A rental firm lends serving robots to restaurants for a season at a time. It wants one shaped like a waitress that carries food from the kitchen to a table, waits while guests help themselves, and drives home when a guest tells it to. It moves among chairs, table legs and people on mapped, dry indoor floors.

The units get hard use: spilled drinks, wet mops, knocks, vans and changing staff. The tray must come out for washing. Batteries and drives are changed at the restaurant with hand tools. After an emergency stop the robot must hold on a ramp, yet one person must be able to wheel it away, even with a flat battery.

It must use the firm's docks, which have two flat contacts 44 mm apart, 112 mm above the floor, with an infrared beacon midway. It must also take the firm's hand chargers, which have a four-pole GX20 plug with two poles bridged.

The maker is a small robot builder with machining, sheet-metal, welding, printing and electronics shops, and outside suppliers for castings, forgings, all kinds of plastics and rubber, coatings and standard drives.

| Item | Target or limit |
|---|---|
| Yearly volume | 300 |
| Load on the tray | 10 kg |
| Flat tray area | at least 400 x 260 mm |
| Tray height | 800 to 1,000 mm |
| Tray's reach ahead of the base | at least 140 mm, for guests' feet |
| Width, length, height | at most 600, 700, 1,650 mm |
| Turning on the spot | within a 1,000 mm circle |
| Mass, empty | at most 60 kg |
| Speed | 0.5 m/s serving, 0.8 m/s at most |
| Floor | ramps to 5 degrees; 4 mm door strips, also from rest |
| Tilt without falling | 10 degrees, any way, full or empty |
| Supply, running time | 24 V DC, 8 h |
| Push on the guest's control | 50 N |
| Wheeling by hand, battery flat | 30 min |

# The design

**A tray that hangs out over the feet**

The brief puts 10 kg well ahead of the base and then asks the robot not to fall at 10 degrees. That decides most of the lower half, so I start there.

Turning comes first. With a driven pair at the back and casters in front, an axle 150 mm behind the middle would swing the tray's corner through a circle of about 1,170 mm. With the axle near the middle, the corner lies 228 mm to the side and 391 mm ahead of it. With its rounding the circle is about 900 mm. So I use two driven wheels 400 mm apart, with casters in front and behind.

I start from a 45 kg robot. Adding up the pieces gives nearer 51 kg, so I size the drive for 61 kg with a full tray. I estimate the full robot's centre of mass at 431 mm up and 18 mm ahead of the axle. The front casters touch the floor 148 mm ahead of it when trailing. That leaves 130 mm, and atan(130/431) = 17 degrees.

This includes about 10 kg of steel low at the back: a 20 mm beam that also carries the rear casters, and a 25 mm weight under it. Without them I get 11 degrees, and the springs' rocking takes three or more of those. The alternative is a longer base. The 140 mm of foot room allows only 19 mm more, which gives about 13 degrees before rocking and leaves no margin after it. The steel stays.

**Six wheels on a ramp**

With the axle at the foot of a 5 degree ramp, the line between front and rear casters passes 148 x tan 5° x 182/330 = 7 mm above the floor there. A rigidly mounted wheel would hang in the air. Each wheel therefore slides on two 12 mm rods in bronze sleeves, with 10 mm of travel each way. Two springs per wheel press with 41 N each (1.2 N/mm x 34 mm). With the slide's own weight, each tyre bears 121 N. At 7 mm of droop this is still about 104 N, so at a friction of 0.5 the pair pulls 104 N, against 61 x 9.81 x sin 5° = 52 N for the slope. Stiffer springs would grip better, but they would unload the casters that keep the robot upright.

The tyre stands 55 mm outboard of the rods. Less the motor's weight, it loads the 52 mm sleeves with a couple of about (121 - 32) x 55/52 = 94 N, shared by two rods. They can carry that, though the friction delays the wheel a little.

Climbing while speeding up at 0.5 m/s² needs (52 + 30) x 0.085/2 = 3.5 N m per wheel, plus rolling drag. A bought 6.5 inch hub servo motor gives 4 N m rated and 10 peak without a reducer, and carries its own bearings. At 1.5 turns a second its 170 mm tyre runs at 0.8 m/s. Its spring-applied brake holds 3 N m, so the pair holds 71 N against the ramp's 52.

Door strips set the front casters. They carry about 230 N with a full tray. A 75 mm wheel needs half its load to climb 4 mm, or 115 N; a 50 mm wheel would need 149 N, more than the 121 N that the tyres can pass. The lighter-loaded rear casters can be 50 mm, which makes room for the beam.

**Shells that grow, and a frame that does not**

A seamless figure at 300 a year suits rotomoulding, since the tools are simple and the shells come out closed. I choose PA6 with 4 mm walls for skirt, torso, head and arms. The open hatch and tray are vacuum-formed ABS. Small fitted pieces such as the screen's bezel are printed, and the ears are injection-moulded.

PA6 swells by up to 0.7% in room air. If the skirt carried the upper body, its 880 mm would lift the shoulders by 6 mm. So a steel mast carries the load, and skirt, torso and head are each fixed at one end only. The skirt hangs from a ring at the waist, and its hem slides on eight brackets that take knocks. The upper edge of the scanner's window sits 11 mm above the scanner to allow for this. The torso laps the skirt by 22 mm, so spills run off outside.

A single central column would stand where the battery has to lie. Four 20 x 1.5 mm tubes stand around it instead, and lean in to pass the narrow waist. The looms climb between them.

The arms are the exception: each is a shell that carries half the tray. The moment at each shoulder is about 14 N m, and the stress in the arm stays at a few MPa. A steel arm inside would need a split shell. Steel cores bolt the arms to a bar on the mast. The tray lies loose in a welded aluminium frame on the hands.

**Eyes, stops and wires**

A scanner in a groove low in the skirt sees the half circle ahead, and three sonars watch behind. Battery, driver, computer and converters are bought; the controller, amplifier and eye boards are ours. Battery and electronics stand on a laser-cut plate and two decks, with a drip cover over the controller.

The stop switch has two contacts. One opens the relay coils, the other the driver's enable input, and either lets the brakes fall in. A small standby pack lifts them while a button in the back is held. Each motor lead arches over the lower deck, so the spring travel does not pull on it. The touch boxes' leads run inside the arms. On our boards each kind of lead has its own plug, except the sensors and keys, which share one and must be tried in turn.

**Putting together and taking apart**

The plate gets beam, casters and drive modules from below, then battery bay, scanner, decks and mast. Skirt and torso follow from above, then arms, head and tray, and the hatch closes the back. The battery slides out through the hatch once the dock block and two foot screws are off. A drive module drops out after four screws, with the skirt on. Its plug on the driver must be reached through the hatch, which I still have to try. The robot must first be raised by about 180 mm, and a stand for that isn't in the model yet.

**Check against the brief**

The model that follows still lacks the sensors and contact strips asked for at the end. They must be added before release, and the buyer must have answered on door strips and ramps by then.

- Load: 10 kg puts a few MPa in the arms, and twice that in one arm if it all stands over one hand. That is low for nylon, but the stress round the root's window and holes has to be worked out, and the nylon's creep is to be tested.
- Tray: met. It is about 440 x 297 mm inside before the corner rounding, 908 mm up, and 159 mm ahead of the hem, of which a contact strip there may take 19.
- Size: met, 525 x 632 x 1,492 mm against 600 x 700 x 1,650. The contact strips come on top, and the width leaves (600 - 525)/2 = 37 mm a side for them.
- Turning circle: met, 900 mm against 1,000.
- Mass: about 51 kg estimated against 60; to be weighed.
- Speed: met on the level, 0.8 m/s at the motor's rated speed. Missed down ramps, where the brakes allow only 0.25 m/s instead of 0.5. The buyer has to choose between that and the longer stop below.
- Ramps: met by calculation, for climbing and for holding. With the brakes alone, a full robot going down at 0.5 m/s needs about 0.4 m to stop, since only 71 - 52 = 19 N is left to slow it. The controller therefore holds it to 0.25 m/s on the way down, which needs 61 x 0.25²/(2 x 19) = 0.1 m.
- Door strips: missed from rest. The rocking on the springs raises the friction that a full robot needs to an estimated 0.75, more than many dry floors give. At serving speed it should roll over; to be tested. Stopped at a strip, it must back off 0.5²/(2 x 0.5) = 0.25 m for a run; does the buyer accept that?
- Tilt: about 13 degrees forward with a full tray after rocking, or 11 with the load 80 mm ahead of the tray's middle (10 x 80/61 = 13 mm less base); to be tested. Backward, sideways and empty still have to be worked out.
- Running time: 24 V x 15 Ah = 360 Wh, or 45 W for 8 h. Computer, screen, scanner, relay and lifted brakes take 10 + 4 + 2 + 1.5 + 8 = 25.5 W; driving and losses have to be added, and the whole is to be tested.
- Guest's control: to be tested. A 2 mm bracket would bear 48 MPa for 50 N at the middle of the box and about 90 at its lower edge, which is close to yield beside its weld. The bracket is therefore 3 mm thick, which leaves 90 x (2/3)² = 40 MPa. The push on an empty robot also makes 50 x 0.86 = 43 N m, enough to lift a caster, so the robot rocks.
- Wheeling by hand: 7.2 Wh for two 4 W brakes gives about 50 minutes; to be tested.
- Hard use: not shown. The tray lifts out for washing, but spills, mop water and van rides are to be tested. One hem bracket yields at about 235 x 80/63 = 300 N, so the force of a knock must be worked out.
- Docks and chargers: dimensions met, with contacts 44 mm apart and 112 mm up, and a GX20 socket. The contacts stand about 7 mm beyond the hatch's lower edge. The swelling skirt moves that edge out by 0.7% of 217 mm, or 1.5 mm, and widens the hem's play on its brackets from 2 mm to 3.5. Contacts that stood out only 1 mm could end up 1.5 + 3.5 - 1 = 4 mm behind the edge; these keep 7 - 1.5 - 3.5 = 2 mm. That is little, so docking is to be tested. Before the skirt swells, contacts pressed in by their full 5 mm still stand 7 - 5 = 2 mm out, so a knock from behind lands on them and their block; that is to be tested too.

The weak spots stay open. The short base rocks under a light push, so the springs' load and the casters' places must be reworked. There is no bumper and no sensor for steps or table tops, so stairs and tables are fenced off in each restaurant's map. But the map shows no guest who leans out and no table that was moved, and the scanner sees only what stands near the floor. Moving safely among people is therefore missed, most of all for a robot that loses its place. The robot needs step sensors ahead of the casters, a depth camera for the tray's height, and contact strips on the tray frame and on the hem except at its back, where they would keep the robot off its dock, all stopping the drives. How far ahead the sensors must see, and how far the strips must give, has to be worked out.

design.py (build123d, millimetres) builds the pieces and their assembly, and ends with product, the parts list, where each made piece names the folder of its shop programs. Its other words: bodies: what moves as one, the first standing still; joins: how the copies of a body hold; joints: a tree, each at 0 in the pose drawn; stops: copies that meet at the end of a range; rolls: how it runs on the floor; springs: their two ends; cables: drawn only; order: each copy with the way it comes from, and how far; show: about six seconds of the product at work; along: threaded on before the wire is fixed; in_place: wound, tied or threaded where it sits; carries: the load of its use; yearly: how many are made in a year; spec: the ratings, loads, sizes and flows of such a product; drives: what moves each axis; tools: tool points with their payload. Part 1 of 3:

FILE: design.py
"""Waitress robot: a rigid mannequin with a tray, on a sprung two-wheel drive that steers by lidar.

It faces -y, and its left hand is at +x.
"""

import math
from functools import cache

from build123d import *


# ---------------------------------------------------------------- shells
# PA6 grows up to 0.7% in room air, so each shell is fixed at one end only, and free to grow at the other.
# Trunk, from hem to neck: height, half width, front, back, fullness (2 is an ellipse), swell of the bust
TRUNK_ROWS = (
    (35, 264, -252, 214, 3.6, 0),
    (170, 249, -237, 196, 3.5, 0),
    (310, 226, -212, 175, 3.2, 0),
    (455, 198, -183, 152, 2.9, 0),
    (590, 170, -155, 130, 2.6, 0),
    (700, 145, -133, 111, 2.4, 0),
    (778, 121, -111, 97, 2.3, 0),
    (832, 101, -94, 82, 2.3, 0),
    (870, 96, -88, 76, 2.3, 0),
    (895, 96, -88, 76, 2.3, 0),
    (920, 96, -88, 76, 2.3, 0),
    (954, 105, -94, 72, 2.4, 0),
    (990, 127, -104, 70, 2.4, 4),
    (1026, 140, -111, 71, 2.3, 40),
    (1068, 150, -114, 73, 2.3, 38),
    (1112, 157, -105, 69, 2.2, 12),
    (1150, 163, -88, 57, 2.2, 0),
    (1174, 155, -69, 42, 2.1, 0),
    (1184, 115, -59, 41, 2.0, 0),
    (1193, 62, -56, 42, 2.0, 0),
    (1204, 47, -55, 39, 2.0, 0),
    (1214, 47, -55, 39, 2.0, 0),
    (1224, 47, -55, 39, 2.0, 0),
    (1234, 47, -55, 39, 2.0, 0),
)
HEM_ROW, WAIST_ROW, NECK_ROW = 0, 9, 21
HEM_Z, WAIST_Z, NECK_Z = (TRUNK_ROWS[k][0] for k in (HEM_ROW, WAIST_ROW, NECK_ROW))
WALL = 4
BOND = 0.1  # glue line
LAP_H, LAP_PLAY, LAP_R = 22, 1.2, 6  # the skirt's spigot: the torso laps it and stands on its shoulder, so that spills run off outside
LAP_ROOT, LAP_BLEND = 4.5, 5  # inside, the melt runs from wall to spigot in a slope and a round
LAP_TOP = WAIST_Z + LAP_H
MAST_OPENING, BAR_OPENING = (120, 96, 17), (160, 20, 6.5)  # in the spigot's top; mast cap and shoulder bar pass with 3 or more all round
HEM_R = 12
HEM_OPENING = (486, 424, 122)  # width, depth, corner radius
GROOVE_Z, GROOVE_H, GROOVE_R, GROOVE_EDGE = 193, 40, 8, 8
GROOVE_BACK = ((0, -188), (70, -184), (140, -169), (195, -137), (233, -93), (275, -45))  # half of its back wall, in plan
WINDOW_D, WINDOW_TOP = 76, 179  # the scanner's cut-out in the groove's floor
WINDOW = (82, 36, 6.5)  # and that in its back wall
SCALLOP_D, SWING_PLAY = 98, 4  # room in the hem's flange for the cutter under the scanner, and round the casters' swing
HATCH, HATCH_OPENING, HATCH_Z, HATCH_WALL = (220, 394, 24), (172, 358, 16), 251, 2.8  # opens on battery and both decks
HATCH_SCREWS = [(x, HATCH_Z + z) for x in (-98, 98) for z in (-165, 0, 165)]
HATCH_WASHER, HATCH_HOLE = (14, 4.2, 1.5), 7  # the wide holes let the skirt grow under the hatch
INSERT_D = {3: 4, 4: 5, 5: 6}  # the catalogue's holes; the knurl that melts into them stands 0.4 wider, and is left out
SPEAKER_Z, SPEAKER_HOLE, SPEAKER_RING_D, SPEAKER_RING_T, SPEAKER_PCD = 771, 60, 92, 5, 82
GRILLE_D, GRILLE_RIM, GRILLE_RIVETS = 68, (73, 2), 32
SPEAKER_SEAL_BORE, SPEAKER_SEAL_T = 63, 1  # the bed of sealant under the speaker's rim, at its thinnest
SPEAKER_PILOT, SPEAKER_CLEAR, SCREEN_PILOT = 1.7, 2.6, 2.5  # for thread-forming screws
BADGE, BADGE_AT = (74, 12, 3), (57, 1140)

# Left arm about its own middle plane, from shoulder to fingertips: back edge (y, z), front edge (y, z), depth outward, depth inward, x of both edges
ARM_ROWS = (
    (-11, 1178, -19, 1178, 4, 4, -26),
    (14, 1178, -42, 1178, 22, 34, -26),
    (34, 1148, -68, 1148, 39, 64, -10),
    (34, 1096, -73, 1096, 35, 76, 0),
    (35, 1042, -71, 1042, 35, 46, 0),
    (34, 990, -58, 990, 33, 30, 0),
    (33, 932, -50, 943, 32, 30, 0),
    (35, 876, -48, 914, 32, 30, 0),
    (14, 831, -55, 896, 32, 30, 0),
    (-50, 835, -75, 893, 32, 31, 0),
    (-110, 840, -114, 891, 30, 30, 0),
    (-160, 846, -160, 887, 26, 26, 0),
    (-205, 840, -205, 891, 35, 35, 0),
    (-247, 839, -247, 892, 39, 39, 0),
    (-282, 849, -282, 891, 32, 32, 0),
    (-305, 858, -305, 886, 18, 18, 0),
    (-305, 869, -305, 875, 4, 4, 0),
)
ARM_X, ROOT_X, ROOT_GAP, ROOT_R, ARMPIT_Z = 170, 137, 1, 5, 960
ROOT_Y, ROOT_Z, ROOT_WINDOW, ROOT_LEAD_Z = -19, 1100, 46, 1046  # the nut strips go in through the window
ROOT_SCREW_PITCH = (30, 66)
WRIST_Y, PALM_Y = -150, -245  # the tray's screws
WRIST_TOP, PALM_TOP, WRIST_UNDER = 887, 890, 845  # flats for the posts and the washer
POST_HOLE, POST_FLAT, FLAT_RAMP, LEAD_HOLE = 10.6, 18, 7, 12  # the touch boxes' plugs pass the leads' holes

HEAD_R, HEAD_Y, HEAD_Z = 130, -21, 1362
HEAD_WALL = 4
NECK_D, NECK_Y, NECK_BLEND, NECK_GAP = 94, -8, 4, 4
TORSO_X, TORSO_TOP, COLLAR_Z = ROOT_X - ROOT_GAP, NECK_Z - NECK_GAP / 2, NECK_Z + NECK_GAP / 2
NECK_SCREW_Z, NECK_SCREW_TURNS = 1225, (90, 210, 330)  # under the scarf
VISOR_TOP, VISOR_SIDE, VISOR_FOOT, VISOR_CHIN, VISOR_R = (85, 58), (95, -5), (89, -59), -69, 19
VISOR_WALL, VISOR_LAP = 1.6, 6
VISOR_TAPE = 0.8  # foam tape in the visor's lap; it gives as the head grows
EAR_BASE_R, EAR_STEP, EAR_TIP, EAR_TILT = 58, (48, 128), 152, 4
EAR_WALL, EAR_RIM, EAR_PEG = 2.5, 1.5, 10

# Back panel
SCREEN_Z, SCREEN_FACE, SCREEN_BODY, SCREEN_SCREWS = 1068, (182, 112, 3), (160, 96, 24), (172, 102)
BEZEL, BEZEL_Y, SCREEN_OPENING = (186, 116, 7), 79, (164, 100, 6.5)
BEZEL_GAP, GASKET_W, GASKET_T = 2, 6, 3  # the bezel's feet leave this gap, in which foam tape takes up the moulding's form
LUG, LUG_PITCH, LUG_FOOT = (22, 14, 7), (90, 130), 11
LUG_HOLE, LUG_WASHER = 5, (9, 3.2, 0.8)  # 1 of play all round, for the 0.55 that the torso grows under each lug
RELEASE_AT = (-34, 974)
BUTTON_Z, BUTTON_D, STOP_Z, STOP_D, PANEL_PLAY, PANEL_SEAL = 988, 19, 944, 22, 0.5, 0.15
PANEL_KEY = 3.2  # the notch that keeps a switch from turning, IEC 60947-5-1
# In the skirt's back
BREAKER_AT, BREAKER_D, BREAKER_CASE = (-40, 490), 12, (20, 50, 40)
CHARGE_AT, CHARGE_D, CHARGE_L, CHARGE_PINS = (40, 490), 20, 14, (7, 7)
# The middle sonar sits in the hatch, and wedges aim the outer two level and straight back.
# Their beams of 30 degrees meet 200 behind the hem, and span the robot's width from 400.
SONAR_AT, SONAR_D, SONAR_L = (135, 300), 18, 30
WEDGE_D, WEDGE_H, WEDGE_ANGLE, WEDGE_KEY_X, WEDGE_KEY_L = 26, 7, 20, 10.5, 2

# ---------------------------------------------------------------- tray
TRAY_W, TRAY_L, TRAY_Y, TRAY_R = 456, 312, -255, 10
BAND_Z, BAND_H, FRAME_T = 899, 27, 2
EDGE_BREAK = 0.3  # on the frame's cut edges that fingers meet
TRAY_BASE_Z, TRAY_BASE_T, TRAY_SINK = 901, 4, 11.2  # countersunk for ISO 10642 M5
TRAY_WINDOW, TRAY_WINDOW_PITCH = (130, 115, 12), (150, 135)
TRAY_WALL, TRAY_LIP, TRAY_DRAFT, TRAY_FILLET = 2.6, 4, 3, 5
TRAY_FLOOR = TRAY_BASE_Z + TRAY_BASE_T
TRAY_DEPTH = BAND_Z + BAND_H - TRAY_FLOOR
TRAY_SCREWS = [(side * ARM_X, y - TRAY_Y) for y in (WRIST_Y, PALM_Y) for side in (1, -1)]
BOX_SIZE, BOX_T, BOX_EDGE, BOX_X, BOX_Y, BOX_Z = 76, 22, 1, 224, -238, 859
BOX_SCREWS, BOX_BRACKET_W, BOX_BRACKET_T = 44, 64, 3  # thicker than the band, for a push of 50 N on the box's lower edge
BOX_BRACKET = ((-28, TRAY_BASE_Z - BOX_Z - BOX_BRACKET_T / 2), (-BOX_BRACKET_T / 2, TRAY_BASE_Z - BOX_Z - BOX_BRACKET_T / 2), (-BOX_BRACKET_T / 2, -34))

# ---------------------------------------------------------------- drive, about the middle of the axle
AXLE_Y, TRACK, WHEEL_D, WHEEL_W, RIM_D = -20, 400, 170, 50, 136
AXLE_Z = WHEEL_D / 2
SHAFT_D, SHAFT_FLAT = 16, 7
BUMP, DROOP = 10, 10  # spring travel up and down; the crest and the foot of a 5 degree ramp each take 7
PLATE, PLATE_T, PLATE_Z = (466, 404, 112), 8, 90
PLATE_TOP = PLATE_Z + PLATE_T
WHEEL_NOTCH, BRACKET_NOTCH = (170, 184), (120, 132)  # where each begins, and its length
GUIDE_X, GUIDE_Y, GUIDE_D, GUIDE_HEAD_D, GUIDE_PLAY = 145, 48, 12, 16, 0.07
SEAT_X, SEAT_W, SEAT_T, SEAT_BORE = (-79, 21), 132, 10, 6
SEAT_NOTCH = (-66, 54, 7)  # where it begins, width, corner radius; the motor's lead stays 7 clear of it
SEAT_SCREWS = [(x, y) for x in (-37, -54) for y in (-GUIDE_Y, GUIDE_Y)]
BRACKET_W, BRACKET_L, BRACKET_H, BRACKET_BOSS, BRACKET_R, CLAMP_GAP = 44, 126, 30, 50, 4, 0.5
CAP_T, CAP_SCREWS = 8, [(x, y) for x in (-12, 12) for y in (-16, 16)]
SLEEVE_D, SLEEVE_L, SLEEVE_TIGHT, SLEEVE_BORE = 16, 52, 0.05, 12.03  # greased; pressing closes the bore by about 0.03
BUFFER_D, BUFFER_BORE, BUFFER_T = 18, 13, 3
RING_D, RING_SPIGOT, RING_T, RING_BORE = 28, 19.8, 3, 16.5
# 41 N a spring as fitted: with its own weight each tyre bears 121 N
SPRING_D, SPRING_WIRE, SPRING_COILS, SPRING_FREE, SPRING_FITTED = 24, 1.8, 7, 90, 56
COVER = (30, 126, 5)
LEAD_IN = 0.5
SEAT_Z, SEAT_TOP = PLATE_Z - SEAT_T, PLATE_Z  # under the plate, so that a drive module comes out downward, with the skirt on
EAR_Z = SEAT_TOP + BUFFER_T + DROOP  # underside of the bracket's two guide ears
BRACKET_TOP = EAR_Z + BRACKET_H
GUIDE_FOOT = SEAT_TOP - SEAT_BORE
GUIDE_STEP = EAR_Z + SLEEVE_L + BUMP + BUFFER_T
GUIDE_TOP = BRACKET_TOP + RING_T + SPRING_FITTED
FRONT_CASTERS, REAR_CASTERS = [(135, -160), (-135, -160)], [(150, 170), (-150, 170)]  # as far out as they can swing inside the hem
# The rear beam packs the smaller rear casters out; with the weight under it, it balances a full tray.
BEAM_T, BEAM_Y, BEAM_R = 20, 110, 102
BEAM_Z = PLATE_Z - BEAM_T
BEAM_SCREWS = [(side * x, 135) for side in (1, -1) for x in (92, 152)]
WEIGHT, WEIGHT_T, WEIGHT_Y, WEIGHT_SCREWS = (190, 120, 10), 25, 130, [(-65, 0), (65, 0)]
FRONT_CASTER, REAR_CASTER = (75, PLATE_Z), (50, BEAM_Z)  # wheel, height
CASTER_TRAIL = 12  # short, so that the casters stand far out, and their base hardly shifts when they swing round
CASTER_W, CASTER_EDGE, CASTER_HEAD, CASTER_PLATE, CASTER_PLATE_T = 40.4, 3, 13, (68, 40, 6), 2.5
CASTER_HOLES = [(x, y) for x in (-27, 27) for y in (-13, 13)]

# ---------------------------------------------------------------- chassis, about the middle of the axle
BATTERY, BATTERY_Y = (110, 200, 105), 40  # with the dock block and its own foot unscrewed from above, it slides out through the hatch
BATTERY_FOOT, BATTERY_SCREWS = (100, 38, 5), [(-40, 128), (40, 128)]
OUTLET, OUTLET_Z = (100, 12, 12), 70
OUTLETS = {"plus": -42, "charge minus": -22, "minus": -8, "charge plus": 22, "bus": 42}
# The pack slides in free, 2 from each plastic guide, from the straps and from the clip at its front; two screws through its foot then fix it.
BAY_PLAY = 2
CLIP_T, CLIP_W, CLIP_SCREW = 2, 24, 15
CLIP = ((CLIP_T / 2, 26), (CLIP_T / 2, CLIP_T / 2), (24, CLIP_T / 2))
CLIP_AT = (0, BATTERY_Y - BATTERY[1] / 2 - BAY_PLAY, -90)
STRAP_W, STRAP_YS, STRAP_HALF, STRAP_FOOT, STRAP_SCREW = 20, (-40, 72), 60, 84, 75
BAY_GUIDE_Y, BAY_GUIDE_T, BAY_FLARE, BAY_NOTCH = (-58, 165), 10, (8, 30), (78, 40, 5)  # the notch clears the motor's lead
# The hood stays 11 under the window's edge: the skirt grows 5 downward, warmth adds 1, and moulding and mast stray 2.
LIDAR_Y, LIDAR_D, LIDAR_Z, LIDAR_H = -168, 70, 140, 60
LIDAR_HOLES = [(x, y) for x in (-18, 18) for y in (-18, 18)]
STAND_W, STAND_HALF, STAND_FOOT, KEY_WAY = 60, 41, 65, 10
STAND_SCREWS = [(x, y) for x in (-56, 56) for y in (-18, 18)]
DOCK_BLOCK, DOCK_FACE, DOCK_WINDOW = (90, 44, 28), 229, (96, 46, 6.5)
DOCK_WINDOW_RISE = 2  # the window has more room over the block than under it, as the hatch sinks with the growing skirt
DOCK_SCREWS, DOCK_PITCH = [(-37, -36), (37, -36)], 44
CONTACT_D, CONTACT_BORE, CONTACT_DEPTH, CONTACT_HEAD, CONTACT_OUT, CONTACT_TRAVEL = 13.8, 14, 30, 24, 12, 5  # they stand beyond the hatch's lower edge even when the skirt has grown
CONTACT_COLLAR, CONTACT_STEM, CONTACT_L, CONTACT_THREAD, CONTACT_CUP = 8, 5, 64, 10, (2, 5)
CONTACT_SPRING = (11, 0.8, 5, 27)  # across, wire, coils, free length
RECEIVER_D, RECEIVER_L, RECEIVER_SEAT, RECEIVER_TAP = 8, 12, 6, 21
CONTACT_ROOM = CONTACT_DEPTH + CONTACT_OUT - CONTACT_HEAD
DOCK_Z = PLATE_TOP + DOCK_BLOCK[2] / 2
# The skirt hangs from the waist. Its hem slides up and down on the legs of eight brackets, which take knocks.
HEM_T, HEM_W, HEM_LEG_END, HEM_SIDE_TURN, HEM_END_X = 4, 30, 28, 15, 85
HEM_PLATE_SCREWS = [(PLATE[2] - 14, y) for y in (-7, 7)]
HEM_BRACKET = ((PLATE[2] - 23, PLATE_TOP + HEM_T / 2), (PLATE[2] + 1.5 * HEM_T, PLATE_TOP + HEM_T / 2), (PLATE[2] + 1.5 * HEM_T, HEM_LEG_END))
QUARTERS = [(sx, sy) for sx in (1, -1) for sy in (1, -1)]
HEM_GUIDES = [(sx * x, sy * (PLATE[1] / 2 - PLATE[2]), sy * (90 - sx * (90 - turn))) for x, turn in ((PLATE[0] / 2 - PLATE[2], HEM_SIDE_TURN), (HEM_END_X, 90)) for sx, sy in QUARTERS]
PILLAR_D, PILLAR_L, STUD_L, STUD_RELIEF, TOMMY_D, TOMMY_Z, TAP_DEPTH, DRILL_DEPTH = 16, 130, 12, (4.6, 2), 5, 100, 14, 18
PILLARS = [(x, y) for x in (-155, 155) for y in (-105, 105)]
DECK, DECK_T = (360, 250, 30), 4
LOWER_DECK_Z = PLATE_TOP + PILLAR_L
UPPER_DECK_Z = LOWER_DECK_Z + DECK_T + PILLAR_L
GROMMET_HOLE, GROMMET_WALL, POST_WAY = 32, 3, 24
GROMMETS = [(95, 0), (-95, 0)]
# Bought units on the decks: place, case, holes in the foot, sockets on top
UNIT_FOOT, SOCKET = 2, (9, 9, 6)
DRIVER = ((0, -72), (126, 97, 31), [(x, y) for x in (-70, 70) for y in (-30, 30)], [(x, 40) for x in (38, -38, 15, -15, 0, 54, -54, -26.5)])
CONVERTERS = [((x, 0), (46, 58, 24), [(0, -36), (0, 36)], [(0, 18), (0, -18)]) for x in (148, -148)]
FUSE = ((-55, 100), (34, 24, 22), [(-23, 0), (23, 0)], [(10, 0), (-10, 0)])
PRECHARGE = ((48, 100), (40, 30, 22), [(-26, 0), (26, 0)], [(-13, 0), (13, 0), (0, 0)])
RELAY = ((48, 35), (32, 28, 28), [(-22, 0), (22, 0)], [(-9, 7), (9, 7), (-9, -8)])
BRAKE = ((102, 51), (16, 28, 14), [(0, -20), (0, 20)], [(0, 8), (0, -8)])
GUARD = ((120, 160), (32, 34, 22), [(0, -23), (0, 23)], [(0, -10), (-9, 10), (9, 10)])  # on the bottom plate; to the pack, from the dock, from the socket
STANDBY = ((-150, 38), (46, 58, 34), [(0, -36), (0, 36)], [(0, 18), (0, -18)])
BUS = ((-35, 40), (52, 30, 20), [(-32, 0), (32, 0)], [(x, y) for y in (8, -8) for x in (-18, -6, 6, 18)])
COMPUTER = ((0, 62), (126, 100, 42), [(x, y) for x in (-70, 70) for y in (-35, 35)], [(x, -40) for x in (50, 25, 0, -25, -50)])
LOWER_UNITS = [DRIVER, *CONVERTERS, FUSE, PRECHARGE, RELAY, BUS, BRAKE]
UPPER_UNITS = [COMPUTER, STANDBY]
# Boards: size, pitch of the four holes
BOARD_T, BOARD_R, BOARD_HOLE, SPACER_L = 1.6, 3, 3.2, 8
CONTROLLER, CONTROLLER_AT = ((110, 92), (100, 82)), (0, -70)
AMPLIFIER, AMPLIFIER_AT = ((50, 50), (40, 40)), (146, -42)
EYE_BOARD, EYE_PITCH, EYE_Z, EYE_SPACER_L = ((120, 50), (20, 20)), 84, 1360, 60
CONTROLLER_PLUGS = {"supply": (-38, 38), "relay": (-24, 38), "stop": (-10, 38), "precharge": (1, 38), "eyes": (12, 38), "bus": (24, 38), "battery": (37, 38),
                    "computer": (40, -12), "dock": (-38, -27), "right sonar": (-20, -27), "middle sonar": (0, -27), "left sonar": (20, -27), "pilot": (38, -27),
                    "right box": (-32, -38), "button": (-12, -38), "amplifier": (12, -38), "left box": (32, -38)}
AMPLIFIER_PLUGS = {"supply": (0, -18), "sound": (0, 18), "speaker": (-17, 0)}
EYE_PLUG = (26, -18)
PLUG_PITCH, SPEAKER_SERIES = {"ZH": 1.5, "PH": 2, "XH": 2.5, "VH": 3.96}, "VH"  # JST headers
# A roof over the controller; its two lips lead drips off to the sides, and the leads go in at its open ends
DRIP_T, DRIP_H, DRIP_HALF, DRIP_FOOT, DRIP_LEG_W, DRIP_ROOF, DRIP_LIP = 1, 102, 72, 90, 72, (124, 108), 8
DRIP_SCREWS = [(x, y) for x in (-82, 82) for y in (-28, 28)]

# ---------------------------------------------------------------- mast and arm cores
MAST_Y, TUBE_D, TUBE_WALL, TUBE_HOLE = -17, 20, 1.5, 20.4
POST_TOP_AT, POST_SPLAY, POST_LEAN, POST_KNEE_Z, POST_BEND_R = (40, 28), 64, 14, 390, 60
FOOT_T, FOOT_PLUG = 12, (16.6, 14)
SHELL_RING, SHELL_RING_T, LOOM_HOLE = (162, 136, 64), 4, 40  # 4 and more inside the spigot's wall
RING_Z = LAP_TOP - WALL - SHELL_RING_T
SKIRT_SCREW_AT = [(side * x, y) for side in (1, -1) for x, y in ((72, 4), (30, 52))]
SKIRT_SCREW_HOLE, SKIRT_WASHER = 6, (12, 4.3, 1.6)  # wide for M4, so that the skirt can be centred, and can grow
TORSO_SCREW_Z, WAIST_HOLE, WAIST_SPACER = 904, 6.5, (6, 4.2, 6)  # the screws come tight on spacers that reach through the torso's wall and the lap's play
CORE_Z, CORE, CORE_START, CORE_GUSSET = 1084, (44, 8), 39, (42, 28)  # a flat tongue: height, thickness
BAR, CAP_LOOM_HOLE = (154, 56, 8), 14
MAST_CAP, MAST_CAP_T = (114, 90, 14), 6
FLANGE, FLANGE_T, NUT_STRIP = (50, 84, 6), 6, (44, 18, 6)
STRIP_TONGUE, STRIP_TONGUE_X = (10, 19, 3), 6  # off the middle, so that the second strip's tongue passes the first's
STRIP_FIXINGS, STRIP_SINK = [(5, 0), (-5, 0)], 6.7  # countersunk for ISO 10642 M3
SHOULDER_SCREWS = [(51, -11), (51, 11), (66, 0)]  # in reach of a straight driver through the screen's opening
TRAY_POST_D, TRAY_POST_HEAD, WRIST_WASHER = 10, 16, (15, 5.3, 1.2)
NECK_PILLAR_X, NECK_PILLAR_L, NECK_FLANGE_D, NECK_FLANGE_T, NECK_BORE, NECK_TAP = 28, 162, 84, 16, 20, (10, 13)
EYE_T, EYE_BRACKET_W, EYE_BRACKET_Y, EYE_FOOT_SCREWS = 3, 36, -36, [(-11, -21), (11, -21)]
BAR_Z = CORE_Z - BAR[1] / 2
POST_END_Z = BAR_Z - MAST_CAP_T
FLANGE_X = ROOT_X - FLANGE_T
BAR_SCREWS = [(side * x, z) for side in (1, -1) for x, z in SHOULDER_SCREWS]
NECK_FLANGE_Z = BAR_Z + NECK_PILLAR_L
NECK_TOP = NECK_FLANGE_Z + NECK_FLANGE_T
EYE_BRACKET = ((-13, EYE_T / 2), (EYE_BRACKET_Y, EYE_T / 2), (EYE_BRACKET_Y, EYE_Z - NECK_TOP + 18))
POST_TOPS = [(sx * POST_TOP_AT[0], sy * POST_TOP_AT[1]) for sx, sy in QUARTERS]
POST_FEET = [(sx * (POST_TOP_AT[0] + POST_SPLAY), MAST_Y - AXLE_Y + sy * (POST_TOP_AT[1] + POST_SPLAY)) for sx, sy in QUARTERS]
_, WAIST_HALF, WAIST_FRONT, WAIST_BACK, *_ = TRUNK_ROWS[WAIST_ROW]
WAIST_Y = (WAIST_FRONT + WAIST_BACK) / 2
WAIST_SIDES = [(0, WAIST_HALF), (90, WAIST_BACK - WAIST_Y), (180, WAIST_HALF)]  # turn, reach of the shell
CLEAR = {3: 3.4, 4: 4.5, 5: 5.5, 6: 6.6, 8: 9}  # ISO 273, medium
TAP_DRILL = {3: 2.5, 4: 3.3, 5: 4.2, 6: 5, 8: 6.8}
ON = (Align.CENTER, Align.CENTER, Align.MIN)
UNDER = (Align.CENTER, Align.CENTER, Align.MAX)


# ================================================================ sculpted surfaces
def blend(rows, t):
    """The row at t on the smooth curve (a cubic B-spline) that the rows steer."""
    k = min(max(math.floor(t), 0), len(rows) - 2)
    u = t - k
    before = rows[k - 1] if k else [2 * a - b for a, b in zip(rows[0], rows[1])]
    after = rows[k + 2] if k + 2 < len(rows) else [2 * a - b for a, b in zip(rows[-1], rows[-2])]
    shares = ((1 - u) ** 3, 3 * u**3 - 6 * u**2 + 4, -3 * u**3 + 3 * u**2 + 3 * u + 1, u**3)
    return [sum(s * v for s, v in zip(shares, column)) / 6 for column in zip(before, rows[k], rows[k + 1], after)]


def trunk_point(t, turn):
    """A point of the trunk's skin; turn runs from the spine round the right side."""
    z, half, front, back, fullness, bust = blend(TRUNK_ROWS, t)
    s, c = math.sin(turn), math.cos(turn)
    r = (abs(s) ** fullness + abs(c) ** fullness) ** (-1 / fullness)
    x = -half * r * s
    swell = sum(math.exp(-(((x + side * 58) / 52) ** 2)) for side in (1, -1))
    return x, (front + back) / 2 + (back - front) / 2 * r * c - bust * swell * min(c, 0) ** 2, z


def arm_point(side, t, turn):
    """A point of the arm's outer (1) or inner (-1) half; turn runs from its back edge to its front edge."""
    back_y, back_z, front_y, front_z, outward, inward, x = blend(ARM_ROWS, t)
    share = (1 + math.cos(turn)) / 2
    return x + (outward if side > 0 else inward) * math.sin(turn), front_y + (back_y - front_y) * share, front_z + (back_z - front_z) * share


def beneath(point, t, turn, depth):
    """The point that lies depth under a skin, square to it."""
    a, b = ([q - p for p, q in zip(point(t - dt, turn - dn), point(t + dt, turn + dn))] for dt, dn in ((0.01, 0), (0, 0.01)))
    inward = (a[1] * b[2] - a[2] * b[1], a[2] * b[0] - a[0] * b[2], a[0] * b[1] - a[1] * b[0])
    return [p + depth * n / math.hypot(*inward) for p, n in zip(point(t, turn), inward)]


def where(rising, value, low, high):
    """The place between low and high at which a rising function has that value."""
    for _ in range(20):
        middle = (low + high) / 2
        low, high = (middle, high) if rising(middle) < value else (low, middle)
    return middle


@cache
def trunk(first, last, depth=0):
    """The solid trunk between two of its rows, depth under the skin."""
    steps, spots = (3, 40) if last > WAIST_ROW + 1 else (2, 32)
    with BuildPart() as body:
        for k in range(steps * first, steps * last + 1):
            z = beneath(trunk_point, k / steps, math.pi / 2, depth)[2]
            outline = []
            for turn in (math.tau * j / spots for j in range(spots)):
                t = where(lambda t: beneath(trunk_point, t, turn, depth)[2], z, k / steps - 1, k / steps + 1)
                outline.append(Vector(beneath(trunk_point, t, turn, depth)[:2]))
            with BuildSketch(Plane.XY.offset(z)):
                make_face(Edge.make_spline(outline, periodic=True, parameters=list(range(spots + 1))))
        loft()
    return body.part


def on_trunk(x, z, back=False):
    """The plane that touches the trunk's front or back at x and z: its z points outward, its y upward."""
    t = where(lambda t: blend(TRUNK_ROWS, t)[0], z, 0, NECK_ROW)
    turn = where(lambda a: -trunk_point(t, a)[0], -x, -1.5, 1.5) if back else where(lambda a: trunk_point(t, a)[0], x, 1.6, 4.7)
    spot = Vector(trunk_point(t, turn))
    outward = Vector(beneath(trunk_point, t, turn, -1)) - spot
    return Plane(spot, x_dir=Vector(0, 0, 1).cross(outward), z_dir=outward)


@cache
def arm_loft(depth=0):
    """The solid left arm, depth under the skin."""
    sections, count = [], 3 * (len(ARM_ROWS) - 1)
    for k in range(count + 1):
        halves = []
        for side in (1, -1):
            spots = [beneath(lambda t, turn: arm_point(side, t, turn), k / 3, side * math.pi * j / 12, depth) for j in range(13)]
            if k == 0:
                spots = [(x, y, ARM_ROWS[0][1] - depth) for x, y, z in spots]
            if k == count:
                spots = [(x, ARM_ROWS[-1][0] + depth, z) for x, y, z in spots]
            halves.append(Edge.make_spline([Vector(spot) for spot in spots], parameters=list(range(len(spots)))))
        sections.append(Wire(halves))
    return Solid.make_loft(sections)


# ================================================================ shared features
def bore(spots, d):
    """Holes along z, right through the piece being built."""
    with Locations(*spots):
        Cylinder(d / 2, 3000, mode=Mode.SUBTRACT)


def blind_hole(plane, d, tapped, drilled):
    """A tapped hole under a plane, with the rest of its tap drill's hole."""
    with Locations(plane):
        Cylinder(d / 2, tapped, align=UNDER, mode=Mode.SUBTRACT)
        Cylinder(TAP_DRILL[d] / 2, drilled, align=UNDER, mode=Mode.SUBTRACT)


def half_section(*corners):
    """The sketch, as (radius, height), that a round piece is revolved from."""
    with BuildSketch(Plane.XZ) as sketch:
        with BuildLine():
            Polyline(*corners, close=True)
        make_face()
    return sketch.sketch


def bent_section(path, t, radius=None):
    """The edge view of bent sheet along a middle line of (x, z) corners; the inside radius is one thickness unless given."""
    ways = [(Vector(b) - Vector(a)).normalized() for a, b in zip(path, path[1:])]
    lefts = [Vector(-way.Y, way.X) * (t / 2) for way in ways]
    shifts = [lefts[0], *(a + b for a, b in zip(lefts, lefts[1:])), lefts[-1]]
    left, right = ([Vector(p) + shift * side for p, shift in zip(path, shifts)] for side in (1, -1))
    with BuildSketch(Plane.XZ) as sketch:
        with BuildLine():
            Polyline(*left, *right[::-1], close=True)
        make_face()
        for k in range(1, len(path) - 1):
            inside, outside = (left[k], right[k]) if ways[k - 1].cross(ways[k]).Z > 0 else (right[k], left[k])
            fillet(sketch.vertices().sort_by_distance(inside)[0], radius or t)
            fillet(sketch.vertices().sort_by_distance(outside)[0], (radius or t) + t)
    return sketch.sketch


def hat(half, foot, height, t=CLIP_T):
    """The middle line of a hat-shaped strap that is height high inside."""
    side = [(foot, t / 2), (half, t / 2), (half, height + t / 2)]
    return [(-x, z) for x, z in side] + side[::-1]


def upright(size, z):
    """A rounded rectangle as seen from the front; extruded, it goes forward."""
    with BuildSketch(Plane.XZ) as sketch:
        with Locations((0, z)):
            RectangleRounded(*size)
    return sketch.sketch


def facing(origin, way):
    return Location(Plane(origin, z_dir=way))


def radial(centre_y, turn, reach, z):
    """A place on an upright wall round (0, centre_y), with its z pointing outward."""
    return Pos(0, centre_y, z) * Rot(0, 0, turn) * Pos(reach, 0, 0) * Rot(0, 90, 0)


def astern(skin):
    """The place on a plane of the skin whose z points straight back, and whose x lies in that plane."""
    return Location(Plane(skin.origin, x_dir=skin.z_dir.cross(Vector(0, 1, 0)), z_dir=(0, 1, 0)))


def spread(places, spots):
    """Every spot at every place (x, y) or (x, y, turn), in plan."""
    return [tuple((Pos(*place[:2]) * Rot(0, 0, sum(place[2:])) * Pos(*spot)).position)[:2] for place in places for spot in spots]


def corners(pitch):
    return [(sx * pitch[0] / 2, sy * pitch[1] / 2) for sx, sy in QUARTERS]


STRAP = hat(STRAP_HALF, STRAP_FOOT, BATTERY[2] + BAY_PLAY - BAY_GUIDE_T)
DRIP_LEGS = hat(DRIP_HALF, DRIP_FOOT, DRIP_H, DRIP_T)
DRIP_LIPS = [(end * DRIP_ROOF[1] / 2, DRIP_H + z) for end, z in ((-1, DRIP_LIP), (-1, DRIP_T / 2), (1, DRIP_T / 2), (1, DRIP_LIP))]
STAND = hat(STAND_HALF, STAND_FOOT, LIDAR_Z - PLATE_TOP - CLIP_T)
BAND = [(side * (TRAY_W - FRAME_T) / 2, z) for side, z in ((-1, 0), (-1, (TRAY_L - FRAME_T) / 2), (1, (TRAY_L - FRAME_T) / 2), (1, 0))]
MODULES = [(GUIDE_X, 0, 0), (-GUIDE_X, 0, 180)]
GUIDES = [(0, -GUIDE_Y), (0, GUIDE_Y)]
FRONT_CASTER_SCREWS, REAR_CASTER_SCREWS = spread(FRONT_CASTERS, CASTER_HOLES), spread(REAR_CASTERS, CASTER_HOLES)
CASTERS = [(*spot, *size) for spots, size in ((FRONT_CASTERS, FRONT_CASTER), (REAR_CASTERS, REAR_CASTER)) for spot in spots]
FOOT_SCREWS = spread([CLIP_AT], [(CLIP_SCREW, 0)]) + spread([(0, LIDAR_Y)], STAND_SCREWS)
BAY_GUIDE_HOLES = [(STRAP_SCREW, y) for y in STRAP_YS]
STRAP_SCREWS = [(side * x, y) for side in (1, -1) for x, y in BAY_GUIDE_HOLES]
PACK_SCREWS = spread([(0, BATTERY_Y)], BATTERY_SCREWS)
PLATE_M4 = spread([GUARD[0]], GUARD[2])
PLATE_M5 = FRONT_CASTER_SCREWS + FOOT_SCREWS + STRAP_SCREWS + PACK_SCREWS + spread(HEM_GUIDES, HEM_PLATE_SCREWS) + spread([(0, DOCK_FACE)], DOCK_SCREWS)
PLATE_M6 = spread(MODULES, SEAT_SCREWS) + PILLARS
BEAM_M8 = BEAM_SCREWS + spread([(0, WEIGHT_Y)], WEIGHT_SCREWS)
LOWER_DECK_M4 = [spot for at, _, holes, _ in LOWER_UNITS for spot in spread([at], holes)]
UPPER_DECK_M4 = [spot for at, _, holes, _ in UPPER_UNITS for spot in spread([at], holes)]
DRIP_M4 = spread([CONTROLLER_AT], DRIP_SCREWS)
UPPER_DECK_M3 = spread([CONTROLLER_AT], corners(CONTROLLER[1])) + spread([AMPLIFIER_AT], corners(AMPLIFIER[1]))
NECK_PILLARS = [(side * NECK_PILLAR_X, NECK_Y - MAST_Y) for side in (1, -1)]
HATCH_PLACE = Location(on_trunk(0, HATCH_Z, back=True))
DOCK_WINDOW_Y = round((DOCK_Z + DOCK_WINDOW_RISE - HATCH_Z) / HATCH_PLACE.y_axis.direction.Z)
HATCH_INSERTS = [Location(on_trunk(x, z, back=True)) for x, z in HATCH_SCREWS]
SKIRT_SCREWS = [Pos(x, WAIST_Y + y, LAP_TOP) for x, y in SKIRT_SCREW_AT]
TORSO_SCREWS = [radial(WAIST_Y, turn, reach, TORSO_SCREW_Z) for turn, reach in WAIST_SIDES]
WAIST_INSERTS = [radial(WAIST_Y, turn, reach - WALL - LAP_PLAY, TORSO_SCREW_Z) for turn, reach in WAIST_SIDES]
NECK_SCREWS = [radial(NECK_Y, turn, NECK_D / 2, NECK_SCREW_Z) for turn in NECK_SCREW_TURNS]
SPEAKER = Location(on_trunk(0, SPEAKER_Z))
SPEAKER_SCREWS = corners((SPEAKER_PCD / math.sqrt(2),) * 2)
BADGE_PLACE = Location(on_trunk(*BADGE_AT))
BUTTON, STOP = (Location(on_trunk(0, z, back=True)) for z in (BUTTON_Z, STOP_Z))
RELEASE, BREAKER, CHARGE = (Location(on_trunk(*spot, back=True)) for spot in (RELEASE_AT, BREAKER_AT, CHARGE_AT))
LUGS = [Location(on_trunk(x, SCREEN_Z + z, back=True)) * Rot(0, 0, math.copysign(90, z)) for x, z in corners(LUG_PITCH)]  # their x points away from the screen
SONAR_SEATS = [astern(on_trunk(side * SONAR_AT[0], SONAR_AT[1], back=True)) for side in (1, -1)]
HATCH_SONAR = Location(on_trunk(0, SONAR_AT[1], back=True))
SKIRT_HOLES = ((HATCH_INSERTS + WAIST_INSERTS, INSERT_D[4]), (SKIRT_SCREWS, SKIRT_SCREW_HOLE), ([SPEAKER * Pos(*spot) for spot in SPEAKER_SCREWS], SPEAKER_PILOT),
               ([BREAKER * Pos(0, BREAKER_D / 2), CHARGE * Pos(0, CHARGE_D / 2), *(seat * Pos(WEDGE_KEY_X, 0) for seat in SONAR_SEATS)], PANEL_KEY),
               ([BREAKER], BREAKER_D + PANEL_PLAY), ([CHARGE], CHARGE_D + PANEL_PLAY), (SONAR_SEATS, SONAR_D + PANEL_PLAY))
TORSO_HOLES = ((TORSO_SCREWS, WAIST_HOLE), (LUGS, INSERT_D[3]), ([BUTTON * Pos(0, BUTTON_D / 2), RELEASE * Pos(0, BUTTON_D / 2), STOP * Pos(0, STOP_D / 2)], PANEL_KEY),
               ([BUTTON, RELEASE], BUTTON_D + PANEL_PLAY), ([STOP], STOP_D + PANEL_PLAY))
ROOT = Location(Plane((ROOT_X - ARM_X, ROOT_Y, ROOT_Z), x_dir=(0, -1, 0), z_dir=(-1, 0, 0)))
WRIST, PALM = Pos(0, WRIST_Y, WRIST_TOP), Pos(0, PALM_Y, PALM_TOP)
ROOT_SCREWS = corners(ROOT_SCREW_PITCH)
STRIP_SCREWS = [(side * ROOT_SCREW_PITCH[0] / 2, 0) for side in (1, -1)]
ROOT_SINKS = [ROOT * Pos(x, y + end * ROOT_SCREW_PITCH[1] / 2) for end in (1, -1) for x, y in STRIP_FIXINGS]
ARM_HOLES = [(ROOT, ROOT_WINDOW, 2 * WALL), *((ROOT * Pos(*spot), CLEAR[6], 2 * WALL) for spot in ROOT_SCREWS), (ROOT * Pos(0, ROOT_LEAD_Z - ROOT_Z), LEAD_HOLE, 3 * WALL),
             (WRIST, POST_HOLE, WRIST_TOP - WRIST_UNDER + 6), (PALM, INSERT_D[5], 2 * WALL), (facing((40, BOX_Y, BOX_Z), (1, 0, 0)), LEAD_HOLE, 18)]  # place, across, depth
SCREEN = Location(Plane((0, BEZEL_Y, SCREEN_Z), x_dir=(-1, 0, 0), z_dir=(0, 1, 0)))
HEAD = Pos(0, HEAD_Y, HEAD_Z)
EARS = [Rot(0, side * (90 - EAR_TILT), 0) for side in (1, -1)]


# ================================================================ shells
def groove(grown=0):
    """The room of the scanner's groove."""
    with BuildPart() as room:
        with BuildLine() as back:
            Spline([(-x, y, GROOVE_Z) for x, y in GROOVE_BACK[:0:-1]] + [(x, y, GROOVE_Z) for x, y in GROOVE_BACK])
        with BuildSketch(Plane(back.line @ 0, x_dir=(0, 0, 1), z_dir=back.line % 0)):
            with Locations((0, 50)):
                RectangleRounded(GROOVE_H + 2 * grown, 100 + 2 * grown, GROOVE_R + grown)
        sweep()
    return room.part


def waist_outline(depth):
    """The trunk's section at the waist, depth under the skin."""
    spots = [Vector(beneath(trunk_point, WAIST_ROW, math.tau * k / 32, depth)[:2]) for k in range(32)]
    with BuildSketch() as outline:
        make_face(Edge.make_spline(spots, periodic=True, parameters=list(range(len(spots) + 1))))
    return outline.sketch


def skirt_body(depth=0):
    """The solid skirt with its groove, rounded hem and spigot, depth under the skin."""
    spigot = Plane.XY.offset(WAIST_Z - depth / 2) * waist_outline(WALL + LAP_PLAY + depth)
    with BuildPart() as body:
        add(trunk(HEM_ROW, WAIST_ROW, depth))
        if depth:
            split(bisect_by=Plane.XY.offset(HEM_Z + depth))
            split(bisect_by=Plane.XY.offset(WAIST_Z - LAP_ROOT), keep=Keep.BOTTOM)
            loft([body.faces().sort_by(Axis.Z)[-1], spigot.face()])
        add(groove(depth), mode=Mode.SUBTRACT)
        fillet(body.faces().sort_by(SortBy.AREA)[-1].inner_wires()[0].edges(), GROOVE_EDGE - depth)
        fillet(body.faces().sort_by(Axis.Z)[0].edges(), HEM_R - depth)
        extrude(spigot, LAP_H - depth / 2, dir=(0, 0, 1))
        if depth:
            fillet(body.edges().group_by(Axis.Z)[-3], LAP_BLEND)
        fillet(body.faces().sort_by(Axis.Z)[-1].edges(), LAP_R - depth)
    return body.part


def waist_opening():
    with BuildSketch() as opening:
        with Locations((0, MAST_Y)):
            RectangleRounded(*MAST_OPENING)
        with Locations((0, ROOT_Y - (CORE[1] + BAR[2]) / 2)):
            RectangleRounded(*BAR_OPENING)
    return opening.sketch


def hem_opening():
    with BuildSketch() as opening:
        with Locations((0, AXLE_Y)):
            RectangleRounded(*HEM_OPENING)
        with Locations((0, AXLE_Y + LIDAR_Y)):
            Circle(SCALLOP_D / 2)
        for x, y, d, _ in CASTERS:
            with Locations((x, AXLE_Y + y)):
                Circle(round(math.hypot(CASTER_TRAIL + d / 2 - CASTER_EDGE, CASTER_W / 2 - CASTER_EDGE)) + CASTER_EDGE + SWING_PLAY)
    return opening.sketch

def make_skirt():
    with BuildPart() as skirt:
        add(skirt_body())
        add(skirt_body(WALL), mode=Mode.SUBTRACT)
        extrude(Plane.XY.offset(LAP_TOP) * waist_opening(), -2 * WALL, mode=Mode.SUBTRACT)
        extrude(hem_opening(), HEM_Z + 2 * WALL, mode=Mode.SUBTRACT)
        extrude(upright(WINDOW, GROOVE_Z), 300, mode=Mode.SUBTRACT)
        with Locations((0, AXLE_Y + LIDAR_Y, WINDOW_TOP)):
            Cylinder(WINDOW_D / 2, 20, align=UNDER, mode=Mode.SUBTRACT)
        with BuildSketch(Plane.XZ):
            with Locations((0, SPEAKER_Z)):
                Circle(SPEAKER_HOLE / 2)
        extrude(amount=300, mode=Mode.SUBTRACT)
        extrude(upright(HATCH_OPENING, HATCH_Z), -300, mode=Mode.SUBTRACT)
        for places, d in SKIRT_HOLES:
            with Locations(*places):
                Cylinder(d / 2, 4 * WALL, mode=Mode.SUBTRACT)
    return skirt.part


def make_torso():
    with BuildPart() as torso:
        add(trunk(WAIST_ROW, NECK_ROW))
        add(trunk(WAIST_ROW - 1, NECK_ROW + 1, WALL), mode=Mode.SUBTRACT)
        Box(2 * TORSO_X, 600, TORSO_TOP, align=ON, mode=Mode.INTERSECT)
        extrude(upright(SCREEN_OPENING, SCREEN_Z), -300, mode=Mode.SUBTRACT)
        for places, d in TORSO_HOLES:
            with Locations(*places):
                Cylinder(d / 2, 4 * WALL, mode=Mode.SUBTRACT)
    return torso.part


def arm_body(depth=0):
    """The solid left arm with its flat root and the flats for the tray's posts, depth under the skin."""
    with BuildPart() as body:
        add(arm_loft(depth))
        with Locations((ROOT_X - ARM_X + depth, 0, ARMPIT_Z)):
            Box(100, 300, 300, align=(Align.MAX, Align.CENTER, Align.MIN), mode=Mode.SUBTRACT)
        fillet(body.faces().sort_by(Axis.X)[0].edges(), ROOT_R - depth)
        with BuildSketch(Plane.YZ):
            with Locations((WRIST_Y, WRIST_TOP - depth), (PALM_Y, PALM_TOP - depth), Pos(WRIST_Y, WRIST_UNDER + depth) * Rot(0, 0, 180)):
                Polygon((-POST_FLAT / 2, 0), (POST_FLAT / 2, 0), (2 * POST_FLAT, FLAT_RAMP), (-2 * POST_FLAT, FLAT_RAMP), align=None)
        extrude(amount=50, both=True, mode=Mode.SUBTRACT)
    return body.part


@cache
def make_left_arm():
    """One seamless shell that carries the tray; a full tray stresses it to about 2 MPa."""
    with BuildPart() as arm:
        add(arm_body())
        add(arm_body(WALL), mode=Mode.SUBTRACT)
        for place, d, depth in ARM_HOLES:
            with Locations(place):
                Cylinder(d / 2, depth, align=UNDER, mode=Mode.SUBTRACT)
        with Locations(*ROOT_SINKS):
            CounterSinkHole(CLEAR[3] / 2, STRIP_SINK / 2, 2 * WALL, counter_sink_angle=90)
    return arm.part


def make_right_arm():
    return mirror(make_left_arm(), Plane.YZ)


def head_body(collar_end, depth=0):
    """The solid ball of the head with its collar, about the ball's middle, depth under the skin."""
    with BuildPart() as body:
        Sphere(HEAD_R - depth, rotation=(0, 0, 90))
        with Locations((0, NECK_Y - HEAD_Y, 0)):
            Cylinder(NECK_D / 2 - depth, HEAD_Z - collar_end, rotation=(0, 0, 90), align=UNDER)
        throat = [edge for edge in body.edges() if edge.is_closed and edge.length > NECK_D and edge.center().Z > -HEAD_R]
        fillet(throat, NECK_BLEND + depth)
    return body.part


def visor_outline(inset=0):
    with BuildSketch(Plane.XZ) as outline:
        with BuildLine():
            top, side, foot = ([(x, z), (-x, z)] for x, z in (VISOR_TOP, VISOR_SIDE, VISOR_FOOT))
            Line(*top)
            for k in (0, 1):
                ThreePointArc(top[k], side[k], foot[k])
            ThreePointArc(foot[0], (0, VISOR_CHIN), foot[1])
        make_face()
        fillet(outline.vertices(), VISOR_R)
        if inset:
            offset(amount=-inset)
    return outline.sketch


def make_head():
    with BuildPart() as head:
        add(head_body(COLLAR_Z))
        add(head_body(NECK_Z - 1, HEAD_WALL), mode=Mode.SUBTRACT)
        extrude(visor_outline(VISOR_LAP), 200, dir=(0, -1, 0), mode=Mode.SUBTRACT)
        with Locations(*(HEAD.inverse() * place for place in NECK_SCREWS)):
            Cylinder(CLEAR[5] / 2, 4 * HEAD_WALL, mode=Mode.SUBTRACT)
        with Locations(*(ear * Pos(0, 0, HEAD_R) for ear in EARS)):
            Cylinder(EAR_PEG / 2, 4 * HEAD_WALL, mode=Mode.SUBTRACT)
    return head.part


def make_visor():
    with BuildPart() as visor:
        Sphere(HEAD_R + VISOR_TAPE + VISOR_WALL)
        Sphere(HEAD_R + VISOR_TAPE, mode=Mode.SUBTRACT)
        extrude(visor_outline(), 200, dir=(0, -1, 0), mode=Mode.INTERSECT)
    return visor.part


def make_visor_tape():
    """Lies round the head's window, under the visor's rim."""
    with BuildPart() as tape:
        Sphere(HEAD_R + VISOR_TAPE)
        Sphere(HEAD_R, mode=Mode.SUBTRACT)
        extrude(visor_outline(), 200, dir=(0, -1, 0), mode=Mode.INTERSECT)
        extrude(visor_outline(VISOR_LAP), 200, dir=(0, -1, 0), mode=Mode.SUBTRACT)
    return tape.part


def on_head(r):
    """The place (radius, height) of the ear's glue face, r from its axis."""
    return r, math.sqrt((HEAD_R + BOND) ** 2 - r * r)


def make_ear():
    """A hollow dome on a conical ring, about the middle of the head; a hollow peg locates it."""
    step_r, step_z = EAR_STEP
    peg, peg_end, crown, land = EAR_PEG / 2 - 0.2, HEAD_R - 6, EAR_TIP - EAR_WALL, EAR_BASE_R - 7
    under_step = (step_r - 3, step_z - EAR_WALL)
    with BuildPart() as ear:
        with BuildSketch(Plane.XZ):
            with BuildLine():
                TangentArc((0, EAR_TIP), (step_r - 1, step_z), tangent=(1, 0))
                Polyline((step_r - 1, step_z), (step_r + 2, step_z), (EAR_BASE_R, on_head(EAR_BASE_R)[1] + EAR_RIM), on_head(EAR_BASE_R))
                ThreePointArc(on_head(EAR_BASE_R), on_head(land + 3), on_head(land))
                Polyline(on_head(land), (step_r, step_z - EAR_WALL), under_step)
                TangentArc((peg + 0.3, crown), under_step, tangent=(1, -0.1))
                Polyline((peg + 0.3, crown), (peg, peg_end + LEAD_IN), (peg - LEAD_IN, peg_end), (peg - 1.5, peg_end), (peg - 1.8, crown), (0, crown), (0, EAR_TIP))
            make_face()
        revolve()
    return ear.part


def hatch_skin(near, far):
    """A layer that follows the back of the skirt, from near to far over its skin, about the hatch's middle."""
    sections = []
    for z in range(HATCH_Z - 212, HATCH_Z + 213, 53):
        row = [Plane(HATCH_PLACE.inverse() * Location(on_trunk(x, z, back=True))) for x in range(-126, 127, 21)]
        under, over = ([spot.origin + Vector(0, 0, height / spot.z_dir.Z) for spot in row] for height in (near, far))
        sections.append(Wire([Edge.make_spline(under, parameters=list(range(len(row)))), Edge.make_line(under[-1], over[-1]),
                              Edge.make_spline(over[::-1], parameters=list(range(len(row)))), Edge.make_line(over[0], under[0])]))
    return Solid.make_loft(sections)


def make_hatch():
    with BuildPart() as hatch:
        add(hatch_skin(BOND, BOND + HATCH_WALL))
        with BuildSketch():
            RectangleRounded(*HATCH)
            with Locations((0, DOCK_WINDOW_Y)):
                RectangleRounded(*DOCK_WINDOW, mode=Mode.SUBTRACT)
        extrude(amount=60, both=True, mode=Mode.INTERSECT)
        with Locations(*(HATCH_PLACE.inverse() * place for place in HATCH_INSERTS)):
            Cylinder(HATCH_HOLE / 2, 4 * WALL, mode=Mode.SUBTRACT)
        with Locations(HATCH_PLACE.inverse() * HATCH_SONAR):
            Cylinder((SONAR_D + PANEL_PLAY) / 2, 4 * WALL, mode=Mode.SUBTRACT)
    return hatch.part


def make_sonar_wedge():
    """About the middle of its slanted face. One lies on each side of the skirt's wall, with its key in the hole's notch."""
    with BuildPart() as wedge:
        Cylinder(WEDGE_D / 2, 2 * WEDGE_H)
        split(bisect_by=Plane.XY.rotated((-WEDGE_ANGLE, 0, 0)))
        with Locations((WEDGE_KEY_X, 0)):
            Cylinder(PANEL_KEY / 2 - 0.15, 2 * WEDGE_KEY_L)
        bore([(0, 0)], SONAR_D + PANEL_PLAY)
        chamfer(wedge.faces().sort_by(Axis.Z)[-1].edges(), LEAD_IN)
    return wedge.part


def make_speaker_ring():
    """Its back follows the apron, and its rebate clamps the speaker's rim."""
    with BuildPart() as ring:
        with Locations((0, 0, SPEAKER_RING_T)):
            Cylinder(SPEAKER_RING_D / 2, 20, align=UNDER)
        fillet(ring.edges().sort_by(Axis.Z)[-1], 2)
        bore([(0, 0)], GRILLE_D + 0.4)
        with Locations((0, 0, GRILLE_RIM[1] + SPEAKER_SEAL_T)):
            Cylinder(GRILLE_RIM[0] / 2 + 0.3, 30, align=UNDER, mode=Mode.SUBTRACT)
        bore(SPEAKER_SCREWS, SPEAKER_CLEAR)
        add(SPEAKER.inverse() * trunk(4, 8, -BOND), mode=Mode.SUBTRACT)
    return ring.part


def make_speaker_seal():
    """Fills the gap between the speaker's flat rim and the curved apron."""
    with BuildPart() as seal:
        with Locations((0, 0, SPEAKER_SEAL_T)):
            Cylinder(GRILLE_RIM[0] / 2, 10, align=UNDER)
        bore([(0, 0)], SPEAKER_SEAL_BORE)
        add(SPEAKER.inverse() * trunk(HEM_ROW, WAIST_ROW), mode=Mode.SUBTRACT)
    return seal.part


def make_screen_bezel():
    """Gives the flat screen a seat on the curved back, and is screwed to it by four lugs."""
    length, width, height = LUG
    lugs = [SCREEN.inverse() * place for place in LUGS]
    with BuildPart() as bezel:
        with BuildSketch():
            RectangleRounded(*BEZEL)
            RectangleRounded(SCREEN_BODY[0] + 1, SCREEN_BODY[1] + 1, 5.5, mode=Mode.SUBTRACT)
        extrude(amount=-45)
        with Locations(*corners(SCREEN_SCREWS)):
            Cylinder(SCREEN_PILOT / 2, 12, align=UNDER, mode=Mode.SUBTRACT)
        with BuildSketch(*lugs):
            with Locations(((width - length) / 2, 0)):
                SlotOverall(length, width)
        extrude(amount=height)
        add(SCREEN.inverse() * trunk(WAIST_ROW, NECK_ROW, -BEZEL_GAP), mode=Mode.SUBTRACT)
        with Locations(*(lug * Pos(0, 0, PANEL_SEAL) for lug in lugs)):
            Cylinder(LUG_FOOT / 2, 2 * BEZEL_GAP, align=ON)
            Cylinder(LUG_HOLE / 2, 3 * height, mode=Mode.SUBTRACT)
    return bezel.part


def make_bezel_gasket():
    """Foam tape round the screen's opening, at its free thickness."""
    with BuildPart() as gasket:
        with BuildSketch() as opening:
            RectangleRounded(*SCREEN_OPENING)
            offset(amount=GASKET_W)
            RectangleRounded(*SCREEN_OPENING, mode=Mode.SUBTRACT)
        extrude(opening.sketch, -45)
        add(SCREEN.inverse() * trunk(WAIST_ROW, NECK_ROW, -GASKET_T), mode=Mode.INTERSECT)
        add(SCREEN.inverse() * trunk(WAIST_ROW, NECK_ROW), mode=Mode.SUBTRACT)
    return gasket.part


def make_name_badge():
    with BuildPart() as badge:
        with BuildSketch(Plane.XY.offset(BADGE[2])):
            RectangleRounded(BADGE[0], BADGE[1], 1.5)
        extrude(amount=-12)
        add(BADGE_PLACE.inverse() * trunk(12, NECK_ROW, -BOND), mode=Mode.SUBTRACT)
    return badge.part


def make_scarf():
    """Rolled three times round the neck and knotted behind, with a corner on the chest."""
    with BuildPart() as scarf:
        with BuildSketch(Plane.XZ) as corner:
            Polygon((-50, 1208), (-46, 1190), (0, 1158), (46, 1190), (50, 1208), align=None)
            fillet(corner.vertices().sort_by(Axis.Y)[0], 22)
        extrude(amount=120)
        split(bisect_by=Plane.XZ.offset(30))
        add(trunk(15, NECK_ROW, -4), mode=Mode.INTERSECT)
        add(trunk(12, NECK_ROW, -BOND), mode=Mode.SUBTRACT)
        with BuildSketch(Plane.YZ.shift_origin((0, NECK_Y, 0))):
            with BuildLine():
                snug, loose = NECK_D / 2 + 1, NECK_D / 2 + 3
                Spline((54, 1201), (55, 1206), (51.5, 1212), (55, 1219), (52, 1225), (54, 1231), (52, 1236))
                Polyline((52, 1236), (loose, 1236), (loose, 1219), (snug, 1218), (snug, 1209), (49, 1204), (54, 1201))
            make_face()
        revolve(axis=Axis((0, NECK_Y, 0), (0, 0, 1)))
        with Locations(Pos(0, NECK_Y, 1218) * Rot(0, 0, 55) * Pos(62, 0, 0)):
            Sphere(11)
            with Locations(*(Rot(0, 0, turn) * Rot(0, 145, 0) for turn in (-40, 60))):
                Cone(8, 4, 22, align=ON)
    return scarf.part


# ================================================================ tray
def tray_well(depth=0):
    """The solid well of the tray, depth inside its underside; it runs on above the lip."""
    with BuildPart() as well:
        with BuildSketch(Plane.XY.offset(depth)):
            inset = TRAY_LIP + depth + (TRAY_DEPTH - depth) * math.tan(math.radians(TRAY_DRAFT))
            RectangleRounded(TRAY_W - 2 * inset, TRAY_L - 2 * inset, TRAY_R - 1 - depth)
        extrude(amount=TRAY_DEPTH + 10, taper=-TRAY_DRAFT)
        fillet(well.faces().sort_by(Axis.Z)[0].edges(), TRAY_FILLET - depth)
    return well.part


def make_tray():
    with BuildPart() as tray:
        add(tray_well())
        split(bisect_by=Plane.XY.offset(TRAY_DEPTH), keep=Keep.BOTTOM)
        with BuildSketch(Plane.XY.offset(TRAY_DEPTH)):
            RectangleRounded(TRAY_W, TRAY_L, TRAY_R)
        extrude(amount=TRAY_WALL)
        add(tray_well(TRAY_WALL), mode=Mode.SUBTRACT)
        fillet(tray.faces().sort_by(Axis.Z)[-1].inner_wires()[0].edges(), TRAY_WALL)
    return tray.part


def make_tray_band():
    with BuildPart() as band:
        extrude(bent_section(BAND, FRAME_T, TRAY_R - FRAME_T), BAND_H / 2, both=True)
        chamfer([edge for rim in band.faces().filter_by(Axis.Y) for edge in rim.edges() if edge.length > 2 * FRAME_T], EDGE_BREAK)
    return band.part


def tray_base_blank():
    with BuildPart() as base:
        with BuildSketch():
            RectangleRounded(TRAY_W - 2 * FRAME_T - 0.2, TRAY_L - 2 * FRAME_T - 0.2, TRAY_R - FRAME_T)
            with Locations(*corners(TRAY_WINDOW_PITCH)):
                RectangleRounded(*TRAY_WINDOW, mode=Mode.SUBTRACT)
        extrude(amount=TRAY_BASE_T)
        with Locations(*((x, y, TRAY_BASE_T) for x, y in TRAY_SCREWS)):
            CounterSinkHole(CLEAR[5] / 2, TRAY_SINK / 2, counter_sink_angle=90)
    return base.part


def make_tray_base():
    with BuildPart() as base:
        add(tray_base_blank())
        windows = [wire for side in base.faces().filter_by(Axis.Z) for wire in side.inner_wires() if len(wire.edges()) > 1]
        chamfer([edge for window in windows for edge in window.edges()], EDGE_BREAK)
    return base.part


def make_box_bracket():
    with BuildPart() as bracket:
        extrude(bent_section(BOX_BRACKET, BOX_BRACKET_T), BOX_BRACKET_W / 2, both=True)
        bore([facing((0, 0, end * BOX_SCREWS / 2), (1, 0, 0)) for end in (1, -1)], CLEAR[3])
        bore([facing((0, 0, 0), (1, 0, 0))], 2 * LEAD_HOLE)
    return bracket.part


def make_touch_box():
    with BuildPart() as case:
        with BuildSketch():
            RectangleRounded(BOX_SIZE, BOX_SIZE, 3)
        extrude(amount=BOX_T)
        chamfer(case.faces().sort_by(Axis.Z)[-1].edges(), BOX_EDGE)
        with Locations((0, 0, BOX_T)):
            Box(BOX_SIZE - 4, BOX_SIZE - 4, 1.5, align=UNDER, mode=Mode.SUBTRACT)
        with Locations((0, BOX_SCREWS / 2), (0, -BOX_SCREWS / 2)):
            Cylinder(1.5, 8, align=ON, mode=Mode.SUBTRACT)
        Cylinder(4, 4, align=UNDER)
    return case.part
